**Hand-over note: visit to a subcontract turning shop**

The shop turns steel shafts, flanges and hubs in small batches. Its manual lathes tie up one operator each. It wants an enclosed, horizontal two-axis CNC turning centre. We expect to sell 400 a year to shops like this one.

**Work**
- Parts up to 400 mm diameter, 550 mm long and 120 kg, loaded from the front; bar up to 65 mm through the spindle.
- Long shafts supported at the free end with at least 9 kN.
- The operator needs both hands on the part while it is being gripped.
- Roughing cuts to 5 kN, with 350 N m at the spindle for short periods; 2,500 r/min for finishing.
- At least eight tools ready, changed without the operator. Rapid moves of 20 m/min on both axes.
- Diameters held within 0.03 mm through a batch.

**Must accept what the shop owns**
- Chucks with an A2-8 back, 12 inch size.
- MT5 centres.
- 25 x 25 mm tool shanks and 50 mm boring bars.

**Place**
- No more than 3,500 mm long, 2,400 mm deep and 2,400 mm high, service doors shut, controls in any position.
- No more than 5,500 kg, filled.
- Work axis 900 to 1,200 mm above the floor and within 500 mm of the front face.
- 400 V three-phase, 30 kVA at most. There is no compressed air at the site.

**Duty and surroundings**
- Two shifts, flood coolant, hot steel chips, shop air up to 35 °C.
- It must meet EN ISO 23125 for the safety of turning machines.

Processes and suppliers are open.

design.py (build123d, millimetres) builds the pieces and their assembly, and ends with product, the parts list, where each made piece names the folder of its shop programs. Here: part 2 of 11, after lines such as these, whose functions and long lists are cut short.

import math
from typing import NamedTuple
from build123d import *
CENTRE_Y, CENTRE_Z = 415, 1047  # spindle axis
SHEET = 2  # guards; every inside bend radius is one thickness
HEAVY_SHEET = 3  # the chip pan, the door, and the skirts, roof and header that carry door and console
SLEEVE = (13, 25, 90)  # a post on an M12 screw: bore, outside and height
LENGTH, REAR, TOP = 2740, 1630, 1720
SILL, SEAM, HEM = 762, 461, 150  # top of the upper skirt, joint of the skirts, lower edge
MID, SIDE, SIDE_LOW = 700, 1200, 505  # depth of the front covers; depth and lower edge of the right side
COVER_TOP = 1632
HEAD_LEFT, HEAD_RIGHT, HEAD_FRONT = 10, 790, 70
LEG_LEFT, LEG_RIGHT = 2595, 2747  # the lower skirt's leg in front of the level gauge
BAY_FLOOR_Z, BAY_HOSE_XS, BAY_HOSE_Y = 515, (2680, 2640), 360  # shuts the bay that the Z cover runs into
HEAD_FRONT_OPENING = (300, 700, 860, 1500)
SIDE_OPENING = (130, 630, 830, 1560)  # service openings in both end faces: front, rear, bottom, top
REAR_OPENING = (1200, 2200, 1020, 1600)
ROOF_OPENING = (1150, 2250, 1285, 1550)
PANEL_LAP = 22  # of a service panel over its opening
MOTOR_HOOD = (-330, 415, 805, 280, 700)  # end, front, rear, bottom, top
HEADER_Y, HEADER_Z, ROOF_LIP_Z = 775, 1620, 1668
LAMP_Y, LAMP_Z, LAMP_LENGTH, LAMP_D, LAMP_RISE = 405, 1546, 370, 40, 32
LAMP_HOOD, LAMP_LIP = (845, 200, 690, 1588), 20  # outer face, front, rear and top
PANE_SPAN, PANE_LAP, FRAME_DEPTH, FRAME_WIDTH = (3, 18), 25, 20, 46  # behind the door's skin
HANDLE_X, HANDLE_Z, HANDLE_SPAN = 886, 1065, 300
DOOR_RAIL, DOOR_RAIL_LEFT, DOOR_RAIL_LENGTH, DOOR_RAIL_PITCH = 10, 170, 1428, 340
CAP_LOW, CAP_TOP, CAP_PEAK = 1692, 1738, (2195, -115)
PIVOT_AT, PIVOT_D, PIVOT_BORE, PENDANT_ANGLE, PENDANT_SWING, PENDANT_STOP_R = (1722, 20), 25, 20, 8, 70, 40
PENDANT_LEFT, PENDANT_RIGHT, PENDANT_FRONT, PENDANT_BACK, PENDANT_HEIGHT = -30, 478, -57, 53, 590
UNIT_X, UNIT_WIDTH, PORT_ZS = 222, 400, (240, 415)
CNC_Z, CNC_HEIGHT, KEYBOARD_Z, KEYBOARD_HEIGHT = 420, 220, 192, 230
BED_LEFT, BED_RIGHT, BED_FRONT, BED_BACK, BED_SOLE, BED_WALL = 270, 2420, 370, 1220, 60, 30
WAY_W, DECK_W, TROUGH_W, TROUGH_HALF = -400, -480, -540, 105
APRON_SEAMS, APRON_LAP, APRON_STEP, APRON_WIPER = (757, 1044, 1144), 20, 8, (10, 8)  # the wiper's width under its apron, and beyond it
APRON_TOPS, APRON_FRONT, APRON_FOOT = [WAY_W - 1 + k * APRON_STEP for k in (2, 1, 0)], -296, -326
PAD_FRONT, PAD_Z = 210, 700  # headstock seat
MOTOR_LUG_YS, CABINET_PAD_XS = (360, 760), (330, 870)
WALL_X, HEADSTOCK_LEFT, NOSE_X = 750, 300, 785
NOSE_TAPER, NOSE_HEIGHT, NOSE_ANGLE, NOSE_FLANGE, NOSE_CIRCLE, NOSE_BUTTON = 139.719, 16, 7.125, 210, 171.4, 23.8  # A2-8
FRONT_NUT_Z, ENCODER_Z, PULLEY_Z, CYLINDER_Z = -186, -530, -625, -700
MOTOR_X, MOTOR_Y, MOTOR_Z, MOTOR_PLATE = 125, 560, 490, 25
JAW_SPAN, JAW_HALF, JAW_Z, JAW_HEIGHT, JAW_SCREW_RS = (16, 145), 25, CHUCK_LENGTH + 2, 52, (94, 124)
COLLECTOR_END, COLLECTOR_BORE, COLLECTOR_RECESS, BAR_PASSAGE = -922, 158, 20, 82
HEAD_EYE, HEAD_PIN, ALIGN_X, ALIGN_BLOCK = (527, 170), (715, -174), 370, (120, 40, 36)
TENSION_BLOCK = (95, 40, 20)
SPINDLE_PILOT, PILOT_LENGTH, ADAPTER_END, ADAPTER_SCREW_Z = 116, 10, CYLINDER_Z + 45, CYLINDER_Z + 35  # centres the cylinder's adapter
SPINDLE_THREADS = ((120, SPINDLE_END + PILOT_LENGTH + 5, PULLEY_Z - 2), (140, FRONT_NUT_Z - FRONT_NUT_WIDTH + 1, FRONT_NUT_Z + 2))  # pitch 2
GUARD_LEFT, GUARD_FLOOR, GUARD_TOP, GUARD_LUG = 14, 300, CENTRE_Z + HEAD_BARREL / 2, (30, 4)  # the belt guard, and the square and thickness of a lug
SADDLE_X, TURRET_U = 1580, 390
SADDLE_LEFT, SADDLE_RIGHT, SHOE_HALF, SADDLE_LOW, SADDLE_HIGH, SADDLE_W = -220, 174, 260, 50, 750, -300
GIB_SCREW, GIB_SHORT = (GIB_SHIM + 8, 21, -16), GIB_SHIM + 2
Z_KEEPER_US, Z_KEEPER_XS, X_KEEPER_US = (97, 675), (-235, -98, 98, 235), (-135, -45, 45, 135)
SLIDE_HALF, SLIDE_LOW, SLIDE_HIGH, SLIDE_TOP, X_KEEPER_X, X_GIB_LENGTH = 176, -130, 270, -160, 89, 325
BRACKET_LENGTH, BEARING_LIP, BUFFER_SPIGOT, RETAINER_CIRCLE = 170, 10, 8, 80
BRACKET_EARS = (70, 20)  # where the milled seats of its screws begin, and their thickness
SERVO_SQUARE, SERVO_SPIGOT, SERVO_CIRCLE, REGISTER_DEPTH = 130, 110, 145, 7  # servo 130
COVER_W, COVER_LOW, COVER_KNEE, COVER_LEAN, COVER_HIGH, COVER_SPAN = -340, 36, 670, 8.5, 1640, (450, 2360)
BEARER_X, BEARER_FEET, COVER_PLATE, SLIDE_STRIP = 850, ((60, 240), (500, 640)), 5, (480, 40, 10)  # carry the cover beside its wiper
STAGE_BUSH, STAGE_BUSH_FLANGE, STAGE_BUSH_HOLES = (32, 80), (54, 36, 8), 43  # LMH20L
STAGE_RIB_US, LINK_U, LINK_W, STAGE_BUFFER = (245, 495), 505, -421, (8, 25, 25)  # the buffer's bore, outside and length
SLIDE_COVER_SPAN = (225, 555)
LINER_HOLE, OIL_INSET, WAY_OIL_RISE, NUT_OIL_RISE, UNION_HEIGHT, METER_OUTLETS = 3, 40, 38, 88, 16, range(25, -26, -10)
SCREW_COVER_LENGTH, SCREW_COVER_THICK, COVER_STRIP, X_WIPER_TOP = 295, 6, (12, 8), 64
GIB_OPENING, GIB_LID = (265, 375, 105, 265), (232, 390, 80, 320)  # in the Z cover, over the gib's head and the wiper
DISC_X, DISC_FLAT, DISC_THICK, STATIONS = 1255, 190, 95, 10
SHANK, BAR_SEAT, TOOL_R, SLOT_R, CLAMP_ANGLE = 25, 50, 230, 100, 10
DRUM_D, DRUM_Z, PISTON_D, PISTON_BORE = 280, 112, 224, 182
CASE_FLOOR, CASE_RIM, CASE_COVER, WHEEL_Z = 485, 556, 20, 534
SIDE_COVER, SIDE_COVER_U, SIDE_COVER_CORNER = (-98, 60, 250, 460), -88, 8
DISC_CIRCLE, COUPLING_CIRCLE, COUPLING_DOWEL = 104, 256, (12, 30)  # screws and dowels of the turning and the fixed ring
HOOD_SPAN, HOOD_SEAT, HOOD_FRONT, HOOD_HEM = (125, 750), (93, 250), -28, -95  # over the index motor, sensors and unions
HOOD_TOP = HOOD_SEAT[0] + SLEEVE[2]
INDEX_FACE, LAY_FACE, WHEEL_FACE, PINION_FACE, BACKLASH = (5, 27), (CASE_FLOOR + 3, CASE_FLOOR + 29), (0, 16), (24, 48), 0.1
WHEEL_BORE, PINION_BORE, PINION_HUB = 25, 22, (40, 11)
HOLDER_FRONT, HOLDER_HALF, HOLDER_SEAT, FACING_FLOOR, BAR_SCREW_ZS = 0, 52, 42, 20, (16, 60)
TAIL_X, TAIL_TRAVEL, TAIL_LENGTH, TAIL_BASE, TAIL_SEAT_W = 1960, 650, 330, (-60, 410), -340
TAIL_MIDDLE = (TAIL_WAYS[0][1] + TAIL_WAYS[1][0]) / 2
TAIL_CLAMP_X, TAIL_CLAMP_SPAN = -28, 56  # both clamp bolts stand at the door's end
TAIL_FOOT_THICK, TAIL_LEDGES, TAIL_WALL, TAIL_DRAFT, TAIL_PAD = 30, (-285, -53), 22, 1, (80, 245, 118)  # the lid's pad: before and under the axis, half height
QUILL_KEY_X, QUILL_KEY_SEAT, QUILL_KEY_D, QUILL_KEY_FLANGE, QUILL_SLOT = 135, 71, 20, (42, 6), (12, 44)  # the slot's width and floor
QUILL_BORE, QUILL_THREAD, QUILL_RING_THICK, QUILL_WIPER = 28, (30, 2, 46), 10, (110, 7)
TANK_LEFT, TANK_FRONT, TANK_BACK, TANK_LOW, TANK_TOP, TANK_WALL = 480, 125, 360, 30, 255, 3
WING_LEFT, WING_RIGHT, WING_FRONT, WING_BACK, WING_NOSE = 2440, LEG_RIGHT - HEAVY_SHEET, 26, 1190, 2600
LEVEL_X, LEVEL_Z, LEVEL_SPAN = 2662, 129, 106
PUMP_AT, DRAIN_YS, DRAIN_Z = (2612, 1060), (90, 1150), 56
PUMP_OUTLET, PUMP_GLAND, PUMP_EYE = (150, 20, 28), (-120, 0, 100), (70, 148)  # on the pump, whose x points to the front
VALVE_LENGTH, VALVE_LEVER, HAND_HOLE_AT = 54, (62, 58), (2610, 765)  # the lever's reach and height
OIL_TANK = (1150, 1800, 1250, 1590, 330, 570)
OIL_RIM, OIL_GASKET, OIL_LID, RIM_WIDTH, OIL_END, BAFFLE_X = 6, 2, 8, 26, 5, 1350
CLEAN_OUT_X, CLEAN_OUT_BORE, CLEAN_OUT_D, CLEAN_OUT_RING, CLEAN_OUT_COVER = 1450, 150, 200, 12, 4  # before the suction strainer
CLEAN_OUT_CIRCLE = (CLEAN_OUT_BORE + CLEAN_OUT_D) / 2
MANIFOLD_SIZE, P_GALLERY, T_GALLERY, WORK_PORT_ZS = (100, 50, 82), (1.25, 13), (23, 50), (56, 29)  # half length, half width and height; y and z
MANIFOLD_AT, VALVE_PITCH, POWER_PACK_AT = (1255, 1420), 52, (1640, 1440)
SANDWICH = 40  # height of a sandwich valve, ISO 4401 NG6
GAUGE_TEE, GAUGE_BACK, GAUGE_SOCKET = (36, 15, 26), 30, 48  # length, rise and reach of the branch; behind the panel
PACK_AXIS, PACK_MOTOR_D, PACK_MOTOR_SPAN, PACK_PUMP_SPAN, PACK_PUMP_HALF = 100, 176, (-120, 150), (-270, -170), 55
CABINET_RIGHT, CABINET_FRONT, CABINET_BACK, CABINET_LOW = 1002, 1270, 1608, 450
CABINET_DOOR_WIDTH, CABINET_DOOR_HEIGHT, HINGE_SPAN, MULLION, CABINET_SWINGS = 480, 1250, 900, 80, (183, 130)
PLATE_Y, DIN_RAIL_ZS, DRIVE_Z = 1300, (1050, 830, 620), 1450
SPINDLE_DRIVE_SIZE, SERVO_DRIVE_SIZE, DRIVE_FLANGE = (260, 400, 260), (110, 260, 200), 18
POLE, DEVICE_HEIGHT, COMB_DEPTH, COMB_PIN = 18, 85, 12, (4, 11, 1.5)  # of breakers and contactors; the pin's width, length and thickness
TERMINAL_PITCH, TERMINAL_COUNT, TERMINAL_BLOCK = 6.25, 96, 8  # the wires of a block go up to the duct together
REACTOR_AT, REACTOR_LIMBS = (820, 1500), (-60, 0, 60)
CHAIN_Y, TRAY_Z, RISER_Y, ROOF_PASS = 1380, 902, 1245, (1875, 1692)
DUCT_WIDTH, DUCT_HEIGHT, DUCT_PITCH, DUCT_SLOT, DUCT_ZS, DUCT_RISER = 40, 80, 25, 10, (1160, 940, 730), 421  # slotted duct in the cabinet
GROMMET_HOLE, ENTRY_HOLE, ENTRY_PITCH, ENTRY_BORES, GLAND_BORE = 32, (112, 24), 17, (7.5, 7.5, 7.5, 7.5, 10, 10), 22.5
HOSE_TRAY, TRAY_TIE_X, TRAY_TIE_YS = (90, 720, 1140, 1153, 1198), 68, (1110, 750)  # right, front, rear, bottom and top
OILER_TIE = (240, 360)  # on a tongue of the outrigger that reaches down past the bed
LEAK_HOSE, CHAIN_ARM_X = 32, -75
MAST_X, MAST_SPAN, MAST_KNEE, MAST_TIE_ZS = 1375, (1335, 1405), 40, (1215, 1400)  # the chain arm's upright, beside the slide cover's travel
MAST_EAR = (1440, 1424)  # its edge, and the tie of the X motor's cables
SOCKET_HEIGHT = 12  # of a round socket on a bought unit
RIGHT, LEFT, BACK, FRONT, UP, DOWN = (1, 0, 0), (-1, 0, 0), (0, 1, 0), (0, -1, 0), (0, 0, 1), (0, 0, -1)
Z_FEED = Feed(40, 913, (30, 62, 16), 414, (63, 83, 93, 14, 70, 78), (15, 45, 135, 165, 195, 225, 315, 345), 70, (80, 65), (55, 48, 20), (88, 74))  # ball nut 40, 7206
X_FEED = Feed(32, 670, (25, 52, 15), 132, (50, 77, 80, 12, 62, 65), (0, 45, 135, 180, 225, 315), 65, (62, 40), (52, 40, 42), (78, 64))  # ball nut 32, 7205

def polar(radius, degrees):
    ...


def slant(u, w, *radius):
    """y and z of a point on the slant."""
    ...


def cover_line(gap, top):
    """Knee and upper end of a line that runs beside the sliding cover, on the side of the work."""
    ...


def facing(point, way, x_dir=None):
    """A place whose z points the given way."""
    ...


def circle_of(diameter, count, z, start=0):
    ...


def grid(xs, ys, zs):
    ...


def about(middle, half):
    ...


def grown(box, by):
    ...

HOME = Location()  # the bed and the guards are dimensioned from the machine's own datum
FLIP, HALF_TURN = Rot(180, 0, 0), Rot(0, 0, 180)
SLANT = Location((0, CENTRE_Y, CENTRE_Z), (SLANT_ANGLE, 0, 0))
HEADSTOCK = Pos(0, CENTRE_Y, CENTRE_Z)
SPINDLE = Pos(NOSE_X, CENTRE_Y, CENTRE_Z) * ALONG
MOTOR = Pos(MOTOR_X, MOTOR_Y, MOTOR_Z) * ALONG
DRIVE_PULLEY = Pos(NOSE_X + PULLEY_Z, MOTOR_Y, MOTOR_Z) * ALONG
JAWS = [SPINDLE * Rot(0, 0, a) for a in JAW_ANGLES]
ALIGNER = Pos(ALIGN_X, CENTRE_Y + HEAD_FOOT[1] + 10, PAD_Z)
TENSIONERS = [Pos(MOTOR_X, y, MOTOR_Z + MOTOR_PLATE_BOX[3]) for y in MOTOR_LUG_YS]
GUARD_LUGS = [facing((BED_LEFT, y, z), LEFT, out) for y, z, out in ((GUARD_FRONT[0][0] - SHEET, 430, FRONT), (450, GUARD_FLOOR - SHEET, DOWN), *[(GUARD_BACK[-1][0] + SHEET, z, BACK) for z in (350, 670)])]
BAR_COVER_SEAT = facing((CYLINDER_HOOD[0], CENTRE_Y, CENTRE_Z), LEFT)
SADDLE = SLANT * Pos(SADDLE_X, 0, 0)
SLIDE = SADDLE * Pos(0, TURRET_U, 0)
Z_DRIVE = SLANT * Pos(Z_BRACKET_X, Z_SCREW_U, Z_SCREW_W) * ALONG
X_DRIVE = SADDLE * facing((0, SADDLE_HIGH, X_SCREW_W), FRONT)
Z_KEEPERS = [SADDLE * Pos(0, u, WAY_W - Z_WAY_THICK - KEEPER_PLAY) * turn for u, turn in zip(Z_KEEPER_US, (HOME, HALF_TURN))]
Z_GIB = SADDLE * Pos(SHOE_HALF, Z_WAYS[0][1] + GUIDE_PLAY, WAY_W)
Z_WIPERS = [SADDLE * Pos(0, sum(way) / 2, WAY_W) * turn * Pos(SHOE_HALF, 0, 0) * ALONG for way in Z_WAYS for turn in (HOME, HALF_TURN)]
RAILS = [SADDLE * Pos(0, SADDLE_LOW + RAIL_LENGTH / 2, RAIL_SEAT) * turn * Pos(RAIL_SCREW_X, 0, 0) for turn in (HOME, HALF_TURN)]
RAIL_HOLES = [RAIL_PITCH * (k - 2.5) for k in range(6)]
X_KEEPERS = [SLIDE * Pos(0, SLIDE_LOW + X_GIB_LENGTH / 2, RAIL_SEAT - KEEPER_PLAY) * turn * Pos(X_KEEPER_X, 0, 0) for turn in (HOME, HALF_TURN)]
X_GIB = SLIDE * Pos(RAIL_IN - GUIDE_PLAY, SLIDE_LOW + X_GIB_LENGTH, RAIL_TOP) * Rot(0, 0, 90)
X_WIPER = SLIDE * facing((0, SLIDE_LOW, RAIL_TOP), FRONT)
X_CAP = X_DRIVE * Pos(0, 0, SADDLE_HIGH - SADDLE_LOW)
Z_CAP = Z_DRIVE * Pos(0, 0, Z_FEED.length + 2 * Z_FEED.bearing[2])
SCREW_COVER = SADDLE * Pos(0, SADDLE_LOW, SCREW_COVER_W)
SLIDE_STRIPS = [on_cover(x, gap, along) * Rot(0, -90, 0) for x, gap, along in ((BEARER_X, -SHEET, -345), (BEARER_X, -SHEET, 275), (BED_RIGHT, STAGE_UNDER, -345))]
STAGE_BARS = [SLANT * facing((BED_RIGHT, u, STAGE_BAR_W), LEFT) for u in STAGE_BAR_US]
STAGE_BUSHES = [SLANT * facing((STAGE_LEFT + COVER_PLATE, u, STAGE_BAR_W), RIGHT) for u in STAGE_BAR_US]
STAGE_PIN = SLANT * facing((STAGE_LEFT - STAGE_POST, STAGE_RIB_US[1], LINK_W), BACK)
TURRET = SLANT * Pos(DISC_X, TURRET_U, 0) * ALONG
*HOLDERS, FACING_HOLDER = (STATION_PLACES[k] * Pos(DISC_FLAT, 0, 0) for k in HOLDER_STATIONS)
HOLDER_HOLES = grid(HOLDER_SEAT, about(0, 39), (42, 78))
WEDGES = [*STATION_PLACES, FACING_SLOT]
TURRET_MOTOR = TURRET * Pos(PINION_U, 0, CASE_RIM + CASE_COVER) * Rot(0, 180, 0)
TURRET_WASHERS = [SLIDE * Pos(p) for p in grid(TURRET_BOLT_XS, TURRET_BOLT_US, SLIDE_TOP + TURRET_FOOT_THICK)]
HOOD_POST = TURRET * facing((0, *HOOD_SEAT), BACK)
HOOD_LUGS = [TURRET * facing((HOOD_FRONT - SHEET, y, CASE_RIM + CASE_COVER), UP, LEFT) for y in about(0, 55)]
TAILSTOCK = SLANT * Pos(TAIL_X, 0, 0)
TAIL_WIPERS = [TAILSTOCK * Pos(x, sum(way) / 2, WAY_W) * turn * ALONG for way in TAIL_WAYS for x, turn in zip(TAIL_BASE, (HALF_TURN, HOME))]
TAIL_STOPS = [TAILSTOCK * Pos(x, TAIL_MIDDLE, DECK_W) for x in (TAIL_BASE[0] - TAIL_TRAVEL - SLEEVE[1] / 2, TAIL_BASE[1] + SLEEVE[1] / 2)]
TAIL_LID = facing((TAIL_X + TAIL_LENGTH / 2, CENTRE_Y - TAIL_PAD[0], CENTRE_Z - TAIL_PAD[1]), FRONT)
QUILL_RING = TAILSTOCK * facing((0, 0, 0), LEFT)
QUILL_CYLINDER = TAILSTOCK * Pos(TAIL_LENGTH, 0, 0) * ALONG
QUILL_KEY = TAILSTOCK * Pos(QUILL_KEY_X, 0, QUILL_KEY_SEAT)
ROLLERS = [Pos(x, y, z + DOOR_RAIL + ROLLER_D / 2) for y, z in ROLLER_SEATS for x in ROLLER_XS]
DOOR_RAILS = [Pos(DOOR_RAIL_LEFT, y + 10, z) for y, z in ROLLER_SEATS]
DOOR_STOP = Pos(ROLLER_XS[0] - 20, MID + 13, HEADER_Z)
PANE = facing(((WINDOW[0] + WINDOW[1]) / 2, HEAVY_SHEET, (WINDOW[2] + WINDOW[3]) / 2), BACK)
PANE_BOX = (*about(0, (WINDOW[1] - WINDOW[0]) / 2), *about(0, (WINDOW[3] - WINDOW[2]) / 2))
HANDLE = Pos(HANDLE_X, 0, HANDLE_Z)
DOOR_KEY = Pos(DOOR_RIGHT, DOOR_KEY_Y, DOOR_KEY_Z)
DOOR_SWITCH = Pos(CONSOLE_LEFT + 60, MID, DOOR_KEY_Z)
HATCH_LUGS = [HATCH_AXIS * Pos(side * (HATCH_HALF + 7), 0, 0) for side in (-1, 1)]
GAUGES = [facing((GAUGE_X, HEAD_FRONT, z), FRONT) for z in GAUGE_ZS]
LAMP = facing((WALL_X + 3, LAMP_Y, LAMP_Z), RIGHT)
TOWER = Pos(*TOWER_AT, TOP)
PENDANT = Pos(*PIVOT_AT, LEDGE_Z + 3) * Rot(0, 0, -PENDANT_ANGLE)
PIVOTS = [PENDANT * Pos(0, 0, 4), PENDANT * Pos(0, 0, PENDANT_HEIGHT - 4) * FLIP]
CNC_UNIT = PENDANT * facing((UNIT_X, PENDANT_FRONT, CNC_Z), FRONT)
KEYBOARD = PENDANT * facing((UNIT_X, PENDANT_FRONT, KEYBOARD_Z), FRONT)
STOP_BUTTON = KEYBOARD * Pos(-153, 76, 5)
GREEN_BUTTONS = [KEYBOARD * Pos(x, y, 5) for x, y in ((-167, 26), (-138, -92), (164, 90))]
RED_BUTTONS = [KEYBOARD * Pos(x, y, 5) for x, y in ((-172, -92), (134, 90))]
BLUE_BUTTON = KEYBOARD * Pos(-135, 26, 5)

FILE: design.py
SELECTORS = [KEYBOARD * Pos(x, -87, 5) * Rot(0, 0, -50) for x in (-84, -22, 40)]
KEY_SWITCHES = [KEYBOARD * Pos(x, -92, 5) for x in (85, 126, 167)]
CONTROLS = [STOP_BUTTON, BLUE_BUTTON, *GREEN_BUTTONS, *RED_BUTTONS, *SELECTORS, *KEY_SWITCHES]

CASTOR_HEIGHT = 116
CASTORS = [Pos(x, TANK_FRONT - 50, CASTOR_HEIGHT) for x in (2400, 895)] + [Pos(x, y + 50, CASTOR_HEIGHT) * HALF_TURN for x, y in ((1300, TANK_BACK), (2560, WING_BACK))]
JACK = Pos(2287, TANK_FRONT - 50, 78)
LEVEL_GAUGES = [facing((LEVEL_X, WING_FRONT, LEVEL_Z), FRONT), facing((1700, OIL_TANK[3], 485), BACK, LEFT)]  # coolant, oil
LEVEL_BOLTS = [gauge * Pos(0, y, 0) for gauge in LEVEL_GAUGES for y in about(0, LEVEL_SPAN / 2)]
DRAINS = [facing((WING_RIGHT, y, DRAIN_Z), RIGHT) for y in DRAIN_YS] + [facing((1250, OIL_TANK[3], OIL_TANK[4] + 30), BACK)]
COOLANT_PUMP = Pos(*PUMP_AT, TANK_TOP + TANK_WALL) * Rot(0, 0, -90)
COOLANT_VALVE = COOLANT_PUMP * facing(PUMP_OUTLET, BACK, LEFT)
COOLANT_ELBOW = COOLANT_VALVE * Pos(0, 0, VALVE_LENGTH) * HALF_TURN
HAND_HOLE = Pos(*HAND_HOLE_AT, TANK_TOP + TANK_WALL)
OILER = facing((BED_LEFT - 4, 165, 500), LEFT, FRONT)
OIL_MIDDLE = Pos((OIL_TANK[0] + OIL_TANK[1]) / 2, 0, (OIL_TANK[4] + OIL_TANK[5]) / 2)
OIL_ENDS = [OIL_MIDDLE * turn * Pos((OIL_TANK[1] - OIL_TANK[0]) / 2, BED_BACK, 0) for turn in (HOME, Rot(0, 180, 0))]
OIL_PLAN = (OIL_TANK[0] - OIL_END, OIL_TANK[1] + OIL_END, *OIL_TANK[2:4])
OIL_TOP = OIL_TANK[5] + OIL_RIM + 0.85 * OIL_GASKET + OIL_LID  # the gasket is squeezed
MANIFOLD = Pos(*MANIFOLD_AT, OIL_TOP)
POWER_PACK = Pos(*POWER_PACK_AT, OIL_TOP)
SUCTION = POWER_PACK * Pos(sum(PACK_PUMP_SPAN) / 2, 0, -95)
OIL_RETURN = MANIFOLD * facing((VALVE_PITCH / 2, T_GALLERY[0], 0), DOWN)
OIL_FILLER = Pos(1720, 1295, OIL_TOP)
CLEAN_OUT = facing((CLEAN_OUT_X, OIL_TANK[3], OIL_MIDDLE.position.Z), BACK)
CLEAN_OUT_SEAT = CLEAN_OUT_RING + 0.85 * OIL_GASKET
OIL_INLETS = [Pos(x, y, OIL_TOP) * Rot(0, 0, turn) for x, y, turn in ((1192, 1535, 195), (1752, 1550, 0))]  # from the chuck cylinder and the drain cooler
VALVE_SEATS = [MANIFOLD * Pos(k * VALVE_PITCH, 0, MANIFOLD_SIZE[2]) * Rot(0, 0, 90) for k in (-1, 1, 0)]  # chuck, quill, turret
VALVES = [seat * Pos(0, 0, lift) for seat, lift in zip(VALVE_SEATS, (SANDWICH, 2 * SANDWICH, 0))]
VALVE_BOLTS = ((-20.25, 15.5), (20.25, 16.25), (20.25, -16.25), (-20.25, -15.5))  # ISO 4401 NG6

CABINET_MIDDLE_X, CABINET_MIDDLE_Z = (SHEET + CABINET_RIGHT) / 2, (CABINET_LOW + TOP) / 2
CABINET_TURNS = [Pos(CABINET_MIDDLE_X, 0, CABINET_MIDDLE_Z) * turn for turn in (HOME, Rot(0, 180, 0))]
CABINET_ENDS = [turn * Pos(0, CABINET_FRONT, TOP - CABINET_MIDDLE_Z) for turn in CABINET_TURNS]
CABINET_DOORS = [turn * Pos(-CABINET_DOOR_WIDTH - 11, CABINET_BACK + 10, 0) for turn in CABINET_TURNS]  # on the hinge axis
CABINET_LEAF = (9, 9 + CABINET_DOOR_WIDTH, *about(0, CABINET_DOOR_HEIGHT / 2))
CABINET_HINGES = [door * Pos(0, 0, z) for door in CABINET_DOORS for z in about(0, HINGE_SPAN / 2)]
LOCK_X, LOCK_Z = 414, 400  # on a cabinet door
CABINET_LOCKS = [door * facing((LOCK_X, 8, side * LOCK_Z), BACK) for door in CABINET_DOORS for side in (1, -1)]
COOLER = facing((SHEET, 1455, 1200), LEFT, FRONT)


def on_plate(x, z, lift=0):
    """A place on the cabinet's mounting plate, with y upward."""
    return facing((x, PLATE_Y + lift, z), BACK, LEFT)


PLATE_POSTS = [on_plate(x, z, -3) for x in (75, 929) for z in (530, 1640)]
SPINDLE_DRIVE, MAIN_BREAKER = on_plate(240, DRIVE_Z), on_plate(885, 1480)
SERVO_DRIVES = [on_plate(x, DRIVE_Z) for x in (460, 595, 730)]  # Z, X, turret
DIN_RAILS = [on_plate(CABINET_MIDDLE_X, z) for z in DIN_RAIL_ZS]
DUCT = on_plate(CABINET_MIDDLE_X, DUCT_ZS[1])
COMBED = [[on_plate(x - 3 * POLE * k, DIN_RAIL_ZS[0], 7.5) for k in range(4)] for x in (735, 490)]  # four breakers under each comb: behind the contactors, and always live
SERVO_BREAKERS, BREAKERS, MOTOR_BREAKERS = COMBED[0][2::-1], [*COMBED[1][:2], COMBED[0][3]], COMBED[1][2:]  # Z, X, turret; supply, cooler, fan; power pack, coolant pump
COMBS = [row[0] * Pos(4.5 * POLE, DEVICE_HEIGHT / 2, COMB_DEPTH) for row in COMBED]
CONTACTORS = [on_plate(x, DIN_RAIL_ZS[0], 7.5) for x in (865, 805, 255, 195)]  # before and behind the reactor; power pack, coolant pump
SUPPLY, SAFETY_RELAY, FUSES, IO_MODULE = (on_plate(x, DIN_RAIL_ZS[1], 7.5) for x in (800, 660, 602, 420))
TERMINALS = on_plate(CABINET_MIDDLE_X, DIN_RAIL_ZS[2], 7.5)
RELAYS = [on_plate(CABINET_MIDDLE_X - DUCT_PITCH * k, DIN_RAIL_ZS[1], 7.5) for k in range(10, 16)]
REACTOR = Pos(*REACTOR_AT, CABINET_LOW + SHEET)
ISOLATOR = MAIN_BREAKER * Pos(0, 0, CABINET_BACK + 18 - PLATE_Y)  # on the door's face
EARTH_BAR, EARTH_WAYS = on_plate(850, 570), range(-32, 33, 16)
DOOR_EARTHS = [door * facing((80, 8, z), BACK) for door, z in zip(CABINET_DOORS, about(0, 325))]

CHAIN = Pos(SADDLE_X + CHAIN_ARM_X - 10, CHAIN_Y, TRAY_Z)
OIL_METER = SADDLE * facing((132, SADDLE_HIGH, -360), BACK)
GUIDE_Y = cover_line(4, COVER_HIGH)[1][0]


# ---------------------------------------------------------------- places of the wiring
GLANDS = [facing((x, y, CABINET_LOW), DOWN) for x, y in ((965, 1510), (300, 1530))]  # mains, spindle motor
ENTRIES = [Pos(x, y, CABINET_LOW) * Rot(0, 0, turn) for x, y, turn in ((30, 1430, 90), (355, 1328, 180), (520, 1328, 0), (650, 1328, 0))]  # in the cabinet's floor
ENTRIES += [facing((CABINET_RIGHT - SHEET, 1425, 935), RIGHT)]  # in its wall, toward the drag chain
GROMMETS = [Pos(x, y, TRAY_Z - SHEET) for x, y in ((1150, 1340), (1255, 1360))]  # drip tray, then roof, header, cover guide and bay floor
GROMMETS += [facing((ROOF_PASS[0], y, ROOF_PASS[1]), BACK) for y in (MID, HEADER_Y, GUIDE_Y - SHEET)]
GROMMETS += [facing((x, BAY_HOSE_Y, BAY_FLOOR_Z), UP) for x in BAY_HOSE_XS]
GROMMETS += [facing((65, 335, GUARD_FLOOR - SHEET), UP), facing((272, 480, GUARD_TOP), UP)]  # belt guard
COVER_ELBOW = facing((SADDLE_X - 40, *cover_line(0, 1565)[1]), (0, *polar(-1, COVER_LEAN))) * Rot(0, 0, 20)  # both point to the right, and lift the conduit over the hood's ridge
HOOD_ELBOW = TURRET * facing((50, HOOD_TOP + SHEET, 290), BACK, UP) * Rot(0, 0, 20)
HOOD_GROMMET = TURRET * facing((HOOD_FRONT, 138, 285), LEFT)
TIE_BARS = {  # the piece that carries them, and their places; lines cross a bar along its y
    "Left wall bar": ("Cabinet shell", [facing((2 * SHEET, y, z), RIGHT) for y, z in ((1455, 620), (1430, 900), (1430, 1135))]),
    "Right wall bar": ("Cabinet shell", [facing((CABINET_RIGHT - SHEET, y, z), LEFT) for y, z in ((1490, 680), (1450, 1130), (1490, 1450))]),
    "Outer wall bar": ("Cabinet shell", [facing((CABINET_RIGHT, 1420, z), RIGHT) for z in (540, 790)]),
    "Riser bar": ("Cabinet shell", [facing((105, CABINET_FRONT, z), FRONT) for z in (560, 900, 1300, 1560)]),
    "Z motor bar": ("Cabinet shell", [facing((440, CABINET_FRONT, 1000), FRONT, UP)]),
    "Floor bar": ("Cabinet floor", [facing((x, y, CABINET_LOW), DOWN, BACK) for x, y in ((190, 1380), (790, 1420), (925, 1420))]),
    "Tray bar": ("Drip tray", [facing((x, 1420, TRAY_Z - SHEET), DOWN, BACK) for x in (1100, 1215, 1400, 1650, 1990, 2330)]),
    "Corner bar": ("Rear corner", [facing((2560, SIDE, 540), BACK)]),
    "Bulkhead bar": ("Bulkhead", [facing((WALL_X, 800, 1500), LEFT, UP)]),
    "Roof bar": ("Roof", [facing((2440, 1090, TOP - HEAVY_SHEET), DOWN, BACK), *[facing((x, y, TOP - HEAVY_SHEET), DOWN) for x, y in ((2620, 920), (645, 1040))]]),
    "Cap bar": ("Console top", [facing((x, y, CAP_TOP - SHEET), DOWN) for x, y in ((1830, 570), (1760, 200))]),
    "Pendant bar": ("Pendant back", [PENDANT * facing((75, PENDANT_BACK - SHEET, 215), FRONT)]),
    "Hood bar": ("Turret hood", [TURRET * facing((86, HOOD_TOP, 450), FRONT)]),
    "Bed end bar": ("Bed", [facing((BED_LEFT, y, 190), LEFT, UP) for y in (400, 1100)] + [facing((BED_LEFT, 1080, 440), LEFT, (0, 1, 1))]),
    "Bed back bar": ("Bed", [facing((x, BED_BACK, 330), BACK, UP) for x in (480, 950)]),
}
SOCKETS = {  # on its unit: the middle of the mouth with z pointing out, and the thread
    "spindle power": (facing((77, 150, -87), RIGHT), 40), "spindle encoder": (facing((77, 171, -46), RIGHT), 17), "spindle fan": (facing((77, 129, -46), RIGHT), 12),
    "power pack": (facing((92, 0, 205), RIGHT), 12), "coolant pump": (facing((PUMP_GLAND[0] - SOCKET_HEIGHT, *PUMP_GLAND[1:]), LEFT), 12),
    "oiler": (facing((-40, 227, 70), BACK), 12), "oil outlet": (facing((-97, 150, 70), LEFT), 10), "door switch": (facing((105, -54, 0), FRONT), 23),
    "lamp": (facing((LAMP_LENGTH / 2 - 12, 0, -SOCKET_HEIGHT), DOWN), 12), "tower": (facing((0, 0, -SOCKET_HEIGHT), DOWN), 12),
}
COOLER_LEAD = COOLER * facing((-75, -235, 0), DOWN)
SPINDLE_PORTS = {  # on a drive: from its middle, top (1) or bottom (-1), before the plate, and width
    "mains": (-60, -1, 92, 64), "control": (10, -1, 92, 24), "motor": (-60, -1, 230, 64), "encoder": (35, -1, 223, 40), "spindle encoder": (90, -1, 223, 40),
    "bus in": (0, -1, 185, 16), "bus out": (-90, 1, 130, 16),
}
SERVO_PORTS = {"mains": (-15, -1, 72, 36), "control": (25, -1, 100, 24), "motor": (-26, -1, 165, 44), "encoder": (28, -1, 164, 40), "bus in": (25, 1, 130, 16), "bus out": (-25, 1, 130, 16)}
CNC_PORTS = {name: facing((x, 13 - CNC_HEIGHT / 2, -55), FRONT) for name, x in (("bus", -115), ("24 V", -70), ("keys", -25), ("USB", 110), ("network", 150))}
PANEL_BOX = (-60, 90, -10, 30, -72, -50)  # on the operator panel's back
PANEL_PORTS = {name: facing((x, PANEL_BOX[2 + (way == BACK)], -61), way) for name, x, way in (("machine", -10, FRONT), ("24 V", 15, BACK), ("keys", 65, BACK))}
IO_PORTS = {name: Pos(110, y, 75) for name, y in (("bus in", -14), ("bus out", 14))}


def servo_sockets(length):
    """For power and encoder."""
    return [facing((0, 84, z - length), BACK) for z in (90, 45)]


def on_edge(device, height, side, depth, x=0):
    """A place on a device's top (1) or bottom (-1) face; z points out, and x to the machine's right."""
    return device * facing((x, side * height / 2, depth), (0, side, 0), LEFT)


def drive_port(drive, name):
    (_, height, _), (x, side, depth, _) = (SPINDLE_DRIVE_SIZE, SPINDLE_PORTS[name]) if drive is SPINDLE_DRIVE else (SERVO_DRIVE_SIZE, SERVO_PORTS[name])
    return on_edge(drive, height - 2 * DRIVE_FLANGE + 8, side, depth, x)


def terminal_at(number, side):
    return on_edge(TERMINALS, 50, side, 20.5, TERMINAL_PITCH * ((TERMINAL_COUNT + 1) / 2 - number))


def block_at(k):
    """The middle of a block of terminals, on the side of the duct."""
    return terminal_at(TERMINAL_BLOCK * k + (TERMINAL_BLOCK + 1) / 2, 1)


class Clamps(NamedTuple):
    """Terminals of a device whose wires go to the duct together; z points the way they leave."""

    copy: str
    place: Location
    pitch: float
    poles: int  # in one tier
    by: str = "ferrule"


def both_sides(name, copy, device, depth):
    return {f"{name} {face}": Clamps(copy, on_edge(device, DEVICE_HEIGHT, side, depth), POLE, 3) for face, side in (("top", 1), ("bottom", -1))}


DRIVES = dict(zip(("spindle", "Z", "X", "turret"), zip(("Spindle drive-1", "Servo drive-1", "Servo drive-2", "Servo drive-3"), (SPINDLE_DRIVE, *SERVO_DRIVES))))
FEEDERS = dict(zip(("Z", "X", "turret", "supply", "cooler", "fan", "pack", "pump"), [
    (f"{piece}-{k + 1}", place) for piece, places in (("Servo breaker", SERVO_BREAKERS), ("Circuit breaker", BREAKERS), ("Motor breaker", MOTOR_BREAKERS)) for k, place in enumerate(places)]))
POWER_CLAMPS = {
    "main breaker": Clamps("Main breaker-1", on_edge(MAIN_BREAKER, 130, -1, 32), 25, 3),
    **{name: row for k, place in enumerate(CONTACTORS) for name, row in both_sides(f"K{k + 1}", f"Contactor-{k + 1}", place, 28).items()},
    **{f"{name} breaker": Clamps(copy, on_edge(place, DEVICE_HEIGHT, -1, 28), POLE, 3) for name, (copy, place) in FEEDERS.items()},
    **{f"{comb} comb": Clamps(FEEDERS[name][0], on_edge(FEEDERS[name][1], DEVICE_HEIGHT, 1, 34), POLE, 3) for comb, name in (("switched", "turret"), ("live", "supply"))},
    **{f"{name} mains": Clamps(copy, drive_port(drive, "mains"), 15 if name == "spindle" else 8, 4) for name, (copy, drive) in DRIVES.items()},
    "supply in": Clamps("Power supply-1", on_edge(SUPPLY, 125, 1, 22, 10), 10, 4),
    "reactor": Clamps("Line reactor-1", REACTOR * facing((0, -20, 164), FRONT), 13, 6),
    "earth bar": Clamps("Earth bar-1", on_edge(EARTH_BAR, 12, 1, 11, sum(EARTH_WAYS[:2]) / 2), EARTH_WAYS.step, 2),
    **{f"block {k + 1}": Clamps("Terminal row-1", block_at(k), TERMINAL_PITCH, TERMINAL_BLOCK) for k in (0, 9, 10)},
}
CONTROL_CLAMPS = {
    **{f"{name} control": Clamps(copy, drive_port(drive, "control"), 5.08, 4, "pluggable 5.08 4") for name, (copy, drive) in DRIVES.items()},
    **{f"K{k + 1} coil": Clamps(f"Contactor-{k + 1}", on_edge(place, DEVICE_HEIGHT, -1, 56), 9, 4) for k, place in enumerate(CONTACTORS)},
    **{f"{name} trip": Clamps(FEEDERS[name][0], on_edge(FEEDERS[name][1], DEVICE_HEIGHT, -1, 56), 9, 2) for name in ("pack", "pump")},
    "supply out": Clamps("Power supply-1", on_edge(SUPPLY, 125, -1, 54, 23), 10, 2),
    "fuses in": Clamps("Fuse module-1", on_edge(FUSES, 90, -1, 54), 9, 4), "fuses out": Clamps("Fuse module-1", on_edge(FUSES, 90, 1, 54), 9, 4),
    **{f"safety {name}": Clamps("Safety relay-1", on_edge(SAFETY_RELAY, 100, side, 54, x), 5, 3) for name, side, x in (("supply", 1, 12), ("out", 1, -12), ("stop", -1, 12), ("door", -1, -12))},
    **{f"IO {name}": Clamps("IO module-1", on_edge(IO_MODULE, 100, side, 42, x), 6.5, 8)
       for name, side, x in (("supply", 1, -104), ("cabinet", 1, 0), ("relays", 1, 104), ("outputs", -1, 52), ("switches", -1, -52), ("sensors", -1, -104))},
    **{f"relay {k + 1} {name}": Clamps(f"Relay-{k + 1}", on_edge(place, 80, side, 42), 7.5, 3) for k, place in enumerate(RELAYS) for name, side in (("coil", 1), ("contact", -1))},
    **{f"block {k + 1}": Clamps("Terminal row-1", block_at(k), TERMINAL_PITCH, TERMINAL_BLOCK) for k in (1, 2, 3, 4, 5, 6, 7, 8, 11)},
}


def duct_door(clamps, finger):
    """Where wires leave the duct, through a slot or where a finger is broken out: x, the duct's height, and which of its walls."""
    x, _, z = clamps.place.position
    step, duct = min(round((x - CABINET_MIDDLE_X) / DUCT_PITCH - finger / 2), 14) + finger / 2, min(DUCT_ZS, key=lambda duct: abs(duct - z))
    return CABINET_MIDDLE_X + DUCT_PITCH * step, duct, math.copysign(1, z - duct)


TRAY_TIES = [Pos(TRAY_TIE_X, y, HOSE_TRAY[3] + SHEET) for y in TRAY_TIE_YS]

MAST_TIES = [facing((MAST_X, sum(MAST_SPAN) / 2, z), LEFT) for z in MAST_TIE_ZS]
EAR_TIE = facing((MAST_X, MAST_EAR[1], MAST_TIE_ZS[0]), LEFT)
OIL_TUBE_TIE, GUARD_TIE = facing((SADDLE_X + CHAIN_ARM_X - 3, 1290, 1120), LEFT), facing((150, GROMMETS[8].position.Y, GUARD_TOP + SHEET), UP, FRONT)
OUTRIGGER_TIE = facing((BED_LEFT - 4, *OILER_TIE), LEFT)


def lane(entry, k):
    """A hole of a cable entry."""
    return entry * Pos(ENTRY_PITCH * (k - (len(ENTRY_BORES) - 1) / 2), 0, SHEET / 2)


def feed_bearings(drive, feed):
    """A back-to-back pair at the motor's end of a ball screw, and a tandem pair that stretches it at the other."""
    width = feed.bearing[2]
    return [drive * Pos(0, 0, -BEARING_LIP - width) * turn for turn in (HOME, FLIP)] + [drive * Pos(0, 0, feed.length + k * width) for k in (0, 1)]


def feed_nuts(drive, feed):
    pair = 2 * feed.bearing[2]
    return [drive * Pos(0, 0, -BEARING_LIP - pair) * FLIP, drive * Pos(0, 0, feed.length + pair)]


def feed_dowels(drive):
    return [drive * facing((x, 0, 0), DOWN) for x in about(0, 84)]


def oil_groove(length, width):
    """Corners of the zigzag groove in a liner; the oil comes in at the last."""
    return [((length / 2 - OIL_INSET) * (k / 4 - 1), (width / 2 - 12) * side) for k, side in enumerate((0, -1, 1, -1, 1, -1, 1, -1, 0))]


# ---------------------------------------------------------------- screw patterns
CAP, BUTTON, SUNK, HEX, GRUB = "ISO4762", "ISO7380", "ISO10642", "ISO4017", "ISO4026"
PITCH = {4: 0.7, 5: 0.8, 6: 1, 8: 1.25, 10: 1.5, 12: 1.75, 16: 2, 20: 2.5}
CLEARANCE = {4: 4.5, 5: 5.5, 6: 6.6, 8: 9, 10: 11, 12: 13.5, 16: 17.5, 20: 22}
HEAD = {4: 7, 5: 8.5, 6: 10, 8: 13, 10: 16, 12: 18, 16: 24, 20: 30}
SOCKET = {4: 3, 5: 4, 6: 5, 8: 6, 10: 8, 12: 10, 16: 14, 20: 17}


class Pattern(NamedTuple):
    """Like screws of one joint; each place is the middle of a head's seat, with z toward the head."""

    standard: str
    d: int
    length: int
    body: str
    places: list


def pattern(standard, d, length, frames, points, way=UP, body="frame"):
    frames = frames if isinstance(frames, list) else [frames]
    return Pattern(standard, d, length, body, [frame * facing(p, way) for frame in frames for p in points])


def guard_screws(points, way, frame=HOME, body="frame"):
    return pattern(BUTTON, 5, 10, frame, points, way, body)


def round_opening(opening):
    """Columns and rows of the screws of a service panel."""
    a, b, low, high = grown(opening, PANEL_LAP / 2)
    return (a, b), (low, (low + high) / 2, high)


def feed_screws(axis, drive, feed, fixed, moving):
    return {
        f"{axis} bracket screw": pattern(CAP, 12, 40, drive, grid(about(0, 82), about(0, 25), -BRACKET_EARS[1]), DOWN, fixed),
        f"{axis} retainer screw": pattern(CAP, 6, 20, feed_nuts(drive, feed)[0], circle_of(RETAINER_CIRCLE, 4, 8), UP, fixed),
        f"{axis} motor screw": pattern(CAP, 8, 25, drive, circle_of(SERVO_CIRCLE, 4, -BRACKET_LENGTH - 12, 45), DOWN, fixed),
        f"{axis} nut screw": pattern(CAP, 8, 30, drive, [(*polar(feed.nut[5] / 2, a), feed.nut_z - feed.nut[3]) for a in feed.nut_angles], DOWN, moving),
    }


STRIP_HOLES = grid(28, (-200, 0, 200), SLIDE_STRIP[2])
SCREWS = {
    "Headstock bolt": pattern(CAP, 20, 75, HEADSTOCK, grid((345, 505, 665), (-172, 165), PAD_Z + 45 - CENTRE_Z)),
    "Align block screw": pattern(CAP, 12, 40, ALIGNER, grid(about(0, 44), ALIGN_BLOCK[1] / 2, 20)),
    "Align push screw": pattern(HEX, 12, 80, ALIGNER, [(-16, ALIGN_BLOCK[1] + 30, ALIGN_BLOCK[2] / 2)], BACK),
    "Align pull screw": pattern(HEX, 12, 80, ALIGNER, [(16, ALIGN_BLOCK[1], ALIGN_BLOCK[2] / 2)], BACK),
    "Front cover screw": pattern(CAP, 8, 25, SPINDLE, circle_of(250, 8, -26, 22.5)),
    "Rear cover screw": pattern(CAP, 8, 25, SPINDLE, circle_of(236, 6, -497), DOWN),
    "Encoder screw": pattern(CAP, 5, 30, SPINDLE, grid(about(0, 14), 108, -519), DOWN),
    "Button screw": pattern(CAP, 8, 25, SPINDLE, [(NOSE_CIRCLE / 2, 0, -1)], UP, "spindle"),
    "Cylinder screw": pattern(CAP, 10, 35, SPINDLE, circle_of(196, 6, CYLINDER_Z + 20), UP, "spindle"),
    "Adapter screw": pattern(GRUB, 8, 10, [SPINDLE * Rot(0, 0, a) for a in (30, 150, 270)], [(SPINDLE_THREADS[0][0] / 2 + 10, 0, ADAPTER_SCREW_Z)], RIGHT, "spindle"),
    "Chuck bolt": pattern(CAP, 16, 120, SPINDLE, circle_of(NOSE_CIRCLE, 6, 98, 30), UP, "spindle"),
    "Jaw screw": pattern(CAP, 16, 55, JAWS, grid(JAW_SCREW_RS, 0, JAW_Z + 35), UP, "jaw"),
    "Motor plate bolt": pattern(CAP, 16, 55, HOME, grid(MOTOR_X, MOTOR_LUG_YS, about(MOTOR_Z, 100)), LEFT),
    "Tension block screw": pattern(CAP, 8, 30, TENSIONERS, grid(MOTOR_PLATE / 2, about(0, 11), TENSION_BLOCK[2])),
    "Tension screw": pattern(HEX, 12, 80, TENSIONERS, [(80, 0, TENSION_BLOCK[2])]),
    "Spindle motor screw": pattern(CAP, 12, 40, MOTOR, circle_of(265, 4, -20, 45), DOWN),
    "Pulley screw": pattern(CAP, 16, 55, DRIVE_PULLEY, [(0, 0, 85)], UP, "spindle motor"),
    "Stay foot screw": pattern(CAP, 8, 25, HOME, grid(BED_LEFT - 4, 322, (648, 680)), LEFT),
    "Stay head screw": pattern(CAP, 8, 16, SPINDLE, grid(-119, 0, (-850, -825)), LEFT),
    "Collector screw": pattern(CAP, 6, 45, SPINDLE, circle_of(172, 4, COLLECTOR_END + COLLECTOR_RECESS, 45), DOWN),
    "Belt guard screw": pattern(BUTTON, 6, 12, GUARD_LUGS, [(GUARD_LUG[0] / 2, 0, GUARD_LUG[1])]),
    "Guard top screw": pattern(BUTTON, 6, 12, HOME, [(HEADSTOCK_LEFT + 20, CENTRE_Y, GUARD_TOP + 2 * SHEET)]),
    "Guard lap screw": guard_screws([(40, CENTRE_Y, GUARD_TOP + 2 * SHEET)], UP),
    "Bar cover screw": guard_screws(circle_of(CLEAN_OUT_CIRCLE, 8, CLEAN_OUT_COVER), UP, BAR_COVER_SEAT),
    "Z keeper screw": pattern(CAP, 12, 110, Z_KEEPERS, grid(Z_KEEPER_XS, 0, 85), UP, "saddle"),
    "Z gib screw": pattern(CAP, 6, 45, Z_GIB, [GIB_SCREW], RIGHT, "saddle"),
    "Z wiper screw": pattern(BUTTON, 5, 16, Z_WIPERS, grid(about(0, 28), 15, 6), UP, "saddle"),
    **feed_screws("Z", Z_DRIVE, Z_FEED, "frame", "saddle"),
    "Z cap screw": pattern(CAP, 5, 30, Z_CAP, circle_of(Z_FEED.cap[1], 4, 16, 45)),
    "Rail screw": pattern(CAP, 12, 40, RAILS, grid(0, RAIL_HOLES, 17), UP, "saddle"),
    "X keeper screw": pattern(CAP, 10, 90, X_KEEPERS, grid(0, X_KEEPER_US, 72), UP, "cross slide"),
    "X gib screw": pattern(CAP, 6, 45, X_GIB, [GIB_SCREW], RIGHT, "cross slide"),
    "X wiper screw": pattern(BUTTON, 6, 16, X_WIPER, grid((-155, -117, -47, 47, 117, 155), 27, 6) + grid(about(0, 94), -24, 6), UP, "cross slide"),
    **feed_screws("X", X_DRIVE, X_FEED, "saddle", "cross slide"),
    "X cap screw": pattern(CAP, 5, 30, X_CAP, circle_of(X_FEED.cap[1], 4, 16, 45), UP, "saddle"),
    "Screw cover screw": pattern(SUNK, 6, 16, SCREW_COVER, grid(about(0, 47), 18, SCREW_COVER_THICK), UP, "saddle"),
    "Z cover screw": pattern(BUTTON, 6, 12, SADDLE, grid((SADDLE_LEFT - 25, SADDLE_RIGHT + 45), (150, 370, 590), COVER_W), UP, "saddle"),
    "Gib lid screw": pattern(BUTTON, 6, 12, SADDLE, grid(GIB_LID[0] + 20, (100, 200, 300), COVER_W + SHEET), UP, "saddle"),
    "Bearer screw": pattern(CAP, 8, 16, SLANT, grid(BEARER_X + 28, [u for low, high in BEARER_FEET for u in (low + 25, high - 25)], DECK_W + COVER_PLATE)),
    "Bearer strip screw": pattern(BUTTON, 5, 16, SLIDE_STRIPS[:2], STRIP_HOLES),
    "Wall strip screw": pattern(BUTTON, 5, 16, SLIDE_STRIPS[2], STRIP_HOLES),
    "Stage bush screw": pattern(BUTTON, 5, 16, STAGE_BUSHES, grid(about(0, STAGE_BUSH_HOLES / 2), 0, STAGE_BUSH_FLANGE[2]), UP, "cover stage"),
    "Stage buffer screw": pattern(CAP, 8, 30, STAGE_PIN, [(0, 0, STAGE_BUFFER[2])], UP, "cover stage"),
    "Stage link screw": pattern(BUTTON, 6, 16, SADDLE, grid(SHOE_HALF + COVER_PLATE, LINK_U + 28, (-386, -358)), RIGHT, "saddle"),
    "Stage bar screw": pattern(CAP, 8, 16, STAGE_BARS, [(0, 0, -HEAVY_SHEET)], DOWN),
    "Slide cover screw": pattern(BUTTON, 6, 12, SLIDE, grid((-130, 0, 130), SLIDE_COVER_SPAN[0] + 20, SLIDE_TOP + SHEET), UP, "cross slide"),
    "Way guard screw": pattern(BUTTON, 6, 12, SLANT, grid(range(880, 2400, 375), 26, DECK_W + SHEET)),
    "Apron screw": pattern(BUTTON, 6, 12, SLANT, grid([x + 25 for x in APRON_SEAMS[:-1]] + [x - 25 for x in APRON_SEAMS[1:]], APRON_FOOT + 14, DECK_W + SHEET)),
    "Right apron screw": pattern(BUTTON, 5, 8, SLANT, grid((880, 1260, 1640, 2020, 2395), COVER_LOW + 8 - 2 * SHEET, WAY_W + 25), FRONT),
    "Turret hexagon bolt": pattern(HEX, 16, 65, TURRET_WASHERS[0], [(0, 0, 3)], UP, "cross slide"),
    "Turret bolt": pattern(CAP, 16, 65, TURRET_WASHERS[1:], [(0, 0, 3)], UP, "cross slide"),
    "Coupling screw": pattern(CAP, 8, 25, TURRET, circle_of(COUPLING_CIRCLE, 10, DRUM_Z - 6), DOWN, "cross slide"),
    "Disc screw": pattern(CAP, 10, 90, TURRET, circle_of(DISC_CIRCLE, 10, 25), DOWN, "turret"),
    "Turret cap screw": pattern(CAP, 5, 30, TURRET, circle_of(146, 5, 5, 18), DOWN, "turret"),
    "Wedge screw": pattern(CAP, 8, 30, WEDGES, grid((122, 168), 13, 10), DOWN, "turret"),
    "Holder screw": pattern(CAP, 12, 60, [*HOLDERS, FACING_HOLDER], HOLDER_HOLES, RIGHT, "turret"),
    "Bar screw": pattern(GRUB, 12, 40, [holder * Pos(TOOL_R - DISC_FLAT, 0, 0) * turn for holder in HOLDERS for turn in (HOME, HALF_TURN)], grid(0, BAR_SEAT / 2 + 40, BAR_SCREW_ZS), BACK, "turret"),
    "Pinion screw": pattern(GRUB, 8, 10, TURRET_MOTOR, [(0, -PINION_BORE / 2 - 10, (PINION_HUB[1] + PINION_FACE[0]) / 2)], FRONT, "turret motor"),
    "Gear cover screw": pattern(CAP, 8, 30, TURRET, [(x, side * y, CASE_RIM + CASE_COVER) for x, y in ((-91, 53), (10, 105), (120, 87)) for side in (1, -1)] + [(277, 0, CASE_RIM + CASE_COVER)], UP, "cross slide"),
    "Turret cover screw": pattern(BUTTON, 8, 12, TURRET, grid(SIDE_COVER_U - SHEET, grown(SIDE_COVER, -14)[:2], (264, 355, 446)), LEFT, "cross slide"),
    "Turret motor screw": pattern(CAP, 8, 25, TURRET_MOTOR, circle_of(SERVO_CIRCLE, 4, -12, 45), DOWN, "cross slide"),
    "Hood bolt": pattern(CAP, 12, 110, HOOD_POST, [(0, 0, SLEEVE[2] + SHEET)], UP, "cross slide"),
    "Hood screw": pattern(BUTTON, 6, 12, HOOD_LUGS, [(GUARD_LUG[0] / 2, 0, GUARD_LUG[1])], UP, "cross slide"),
    "Tailstock bolt": pattern(CAP, 16, 55, TAILSTOCK, grid((35, 295), (-312, -40), TAIL_SEAT_W + TAIL_FOOT_THICK), UP, "tailstock"),
    "Tailstock clamp bolt": pattern(HEX, 20, 120, TAILSTOCK, grid(TAIL_CLAMP_X, about(TAIL_MIDDLE, TAIL_CLAMP_SPAN / 2), TAIL_SEAT_W + 3), UP, "tailstock"),
    "Tow block screw": pattern(CAP, 12, 40, TAILSTOCK, grid((-45, -19), -32, TAIL_SEAT_W + 22), UP, "tailstock"),
    "Tailstock stop screw": pattern(CAP, 12, 110, TAIL_STOPS, [(0, 0, SLEEVE[2])]),
    "Tailstock wiper screw": pattern(BUTTON, 5, 16, TAIL_WIPERS, grid(about(0, 22), 15, 6), UP, "tailstock"),
    "Tailstock lid screw": guard_screws(grid(about(0, 112), about(0, 102), SHEET), UP, TAIL_LID, "tailstock"),
    "Quill ring screw": pattern(CAP, 6, 20, QUILL_RING, circle_of(128, 4, QUILL_RING_THICK, 45), UP, "tailstock"),
    "Quill key screw": pattern(BUTTON, 5, 16, QUILL_KEY, grid(about(0, 15), 0, QUILL_KEY_FLANGE[1]), UP, "tailstock"),
    "Quill cylinder screw": pattern(CAP, 10, 35, QUILL_CYLINDER, circle_of(125, 4, 18, 45), UP, "tailstock"),
    "Bulkhead screw": pattern(BUTTON, 6, 12, SPINDLE, circle_of(308, 4, WALL_X + 3 - NOSE_X, 45) + grid(-170, (-380, -540), WALL_X + 3 - NOSE_X)),
    "Wiper frame screw": guard_screws([(WALL_X + 3 + SHEET, *p) for p in [slant(u, COVER_W + 25) for u in (80, 330, 580)] + [cover_line(25, z)[1] for z in (1180, 1345, 1510)]], RIGHT),
    "Lamp screw": guard_screws(grid(about(0, LAMP_LENGTH / 2 - 12), about(0, 28), 4), UP, LAMP),
    "Lamp hood screw": guard_screws(grid(WALL_X + 3 + SHEET, (230, 440, 650), LAMP_HOOD[3] + 18), RIGHT),
    "Outrigger screw": pattern(CAP, 8, 25, HOME, grid(BED_LEFT - 4, (230, 270), 675), LEFT),
    "Oiler screw": pattern(BUTTON, 6, 12, OILER, grid(about(0, 111), 120, 8)),
    "End wall screw": pattern(CAP, 8, 25, HOME, [(BED_RIGHT + 3, y, z) for y, z in ((480, 490), (780, 660), (1170, 500), (1170, 880))], RIGHT),
    "Sill screw": guard_screws(grid((BED_LEFT + 16, BED_RIGHT + 20), 58, SILL), UP),
    "Skirt screw": guard_screws(grid(0, 18, (200, 410)), LEFT),  # with these two out, the coolant tank rolls forward
    "Skirt leg screw": guard_screws(grid(LEG_RIGHT, (40, 54), TANK_TOP - 12), RIGHT),
    "Hatch pivot screw": pattern(BUTTON, 5, 16, [HATCH_LUGS[0] * HALF_TURN, HATCH_LUGS[1]], [(5, 0, 0)], RIGHT),
    "Left side screw": guard_screws(grid(0, 18, (510, 710)) + grid(0, (760, 1200), TOP - 18) + grid(0, CABINET_FRONT + 18, (520, 1080, 1640)), LEFT),
    "Right side screw": guard_screws(grid(LENGTH, 18, (540, 710)) + grid(LENGTH, (760, 1140), TOP - 18) + grid(LENGTH, SIDE - 18, (540, 900, 1640)), RIGHT),
    "Bay floor screw": guard_screws(grid(LENGTH, (300, 600, 900), BAY_FLOOR_Z + 18), RIGHT),
    "Motor hood screw": guard_screws(grid(-SHEET, (MOTOR_HOOD[1] - 14, MOTOR_HOOD[2] + 14), (320, 660)), LEFT),
    "Hose tray screw": guard_screws(grid(0, (HOSE_TRAY[1] + 30, sum(HOSE_TRAY[1:3]) / 2, HOSE_TRAY[2] - 30), HOSE_TRAY[4] - 12), LEFT),
    "Head cover screw": guard_screws(grid(WALL_X - 15, (150, 385, 620), COVER_TOP), UP),
    "Head foot screw": guard_screws(grid(28, (180, 550), SILL + SHEET), UP),
    "Head front screw": guard_screws(grid(round_opening(HEAD_FRONT_OPENING)[0], HEAD_FRONT - SHEET, round_opening(HEAD_FRONT_OPENING)[1]), FRONT),
    "Head side screw": guard_screws(grid(HEAD_LEFT - SHEET, *round_opening(SIDE_OPENING)), LEFT),
    "Gauge screw": pattern(BUTTON, 5, 10, GAUGES, grid(about(0, 22), 0, -GAUGE_BACK - 4), DOWN),
    "End foot screw": guard_screws(grid(LENGTH - 20, (180, 580), SILL + SHEET), UP),
    "End panel screw": guard_screws(grid(LENGTH + SHEET, *round_opening(SIDE_OPENING)), RIGHT),
    "Roof screw": guard_screws(grid((100, 500, 900), CABINET_FRONT + SHEET, TOP - 18), BACK),
    "Roof lid screw": guard_screws(grid(*round_opening(ROOF_OPENING), TOP + SHEET), UP),
    "Rear corner screw": guard_screws(grid((2500, 2690), SIDE, TOP - 18), BACK),
    "Rear guard screw": guard_screws(grid((1100, 1710, 2320), REAR, (918, TOP - 18)), BACK),
    "Rear panel screw": guard_screws(grid(round_opening(REAR_OPENING)[0], REAR + SHEET, round_opening(REAR_OPENING)[1]), BACK),
    "Drip tray screw": pattern(BUTTON, 6, 12, HOME, grid((1100, 1710, 2320), BED_BACK + SHEET, 880), BACK),
    "Console screw": guard_screws(grid((1700, 1960, 2220), 22, SILL - HEAVY_SHEET), DOWN),
    "Console cap screw": guard_screws(grid((1950, 2250), MID + HEAVY_SHEET, TOP - 16), BACK),
    "Lower rail screw": pattern(BUTTON, 5, 8, DOOR_RAILS[0], grid(range(34, DOOR_RAIL_LENGTH, DOOR_RAIL_PITCH), 0, -HEAVY_SHEET), DOWN),
    "Upper rail screw": guard_screws(grid(range(34, DOOR_RAIL_LENGTH, DOOR_RAIL_PITCH), 0, -HEAVY_SHEET), DOWN, DOOR_RAILS[1]),
    "Door stop screw": guard_screws(grid((-30, -10), 0, -3), DOWN, DOOR_STOP),
    "Roller screw": pattern(CAP, 8, 30, ROLLERS, [(0, 20, 0)], BACK, "door"),
    "Window screw": guard_screws(grid(grown(PANE_BOX, FRAME_WIDTH - 10)[:2], (-200, 0, 200), FRAME_DEPTH + 3) + grid(0, grown(PANE_BOX, FRAME_WIDTH - 10)[2:], FRAME_DEPTH + 3), UP, PANE, "door"),
    "Handle screw": pattern(CAP, 8, 16, HANDLE, grid(0, HEAVY_SHEET, about(0, HANDLE_SPAN / 2)), BACK, "door"),
    "Door key screw": guard_screws(grid(3, (-32, -8), 16), RIGHT, DOOR_KEY, "door"),
    "Door switch screw": pattern(CAP, 5, 50, DOOR_SWITCH, grid((45, 175), -42, 10), FRONT),
    "Tower screw": guard_screws(circle_of(40, 3, 4, 90), UP, TOWER),
    "Pivot screw": pattern(BUTTON, 5, 8, PIVOTS, circle_of(38, 2, 4, 90), UP, "pendant"),
    "Pendant stop screw": pattern(BUTTON, 6, 12, PENDANT, [(0, PENDANT_STOP_R, 4)], UP, "pendant"),
    "CNC unit screw": pattern(BUTTON, 5, 10, CNC_UNIT, grid(about(0, UNIT_WIDTH / 2 - 6), about(0, CNC_HEIGHT / 2 - 6), 5), UP, "pendant"),
    "Keyboard screw": pattern(BUTTON, 5, 10, KEYBOARD, grid(about(0, UNIT_WIDTH / 2 - 6), about(0, KEYBOARD_HEIGHT / 2 - 6), 5), UP, "pendant"),
    "Chip pan screw": pattern(CAP, 8, 16, HOME, grid(range(860, 2361, 250), BED_FRONT - HEAVY_SHEET, 432), FRONT),
    "Castor screw": pattern(BUTTON, 8, 12, CASTORS, grid(about(0, 40), about(0, 30), -4), DOWN),
    "Jack screw": pattern(HEX, 12, 80, JACK, [(0, 0, 38)]),
    "Coolant pump screw": pattern(BUTTON, 6, 16, COOLANT_PUMP, circle_of(160, 4, 10, 45)),
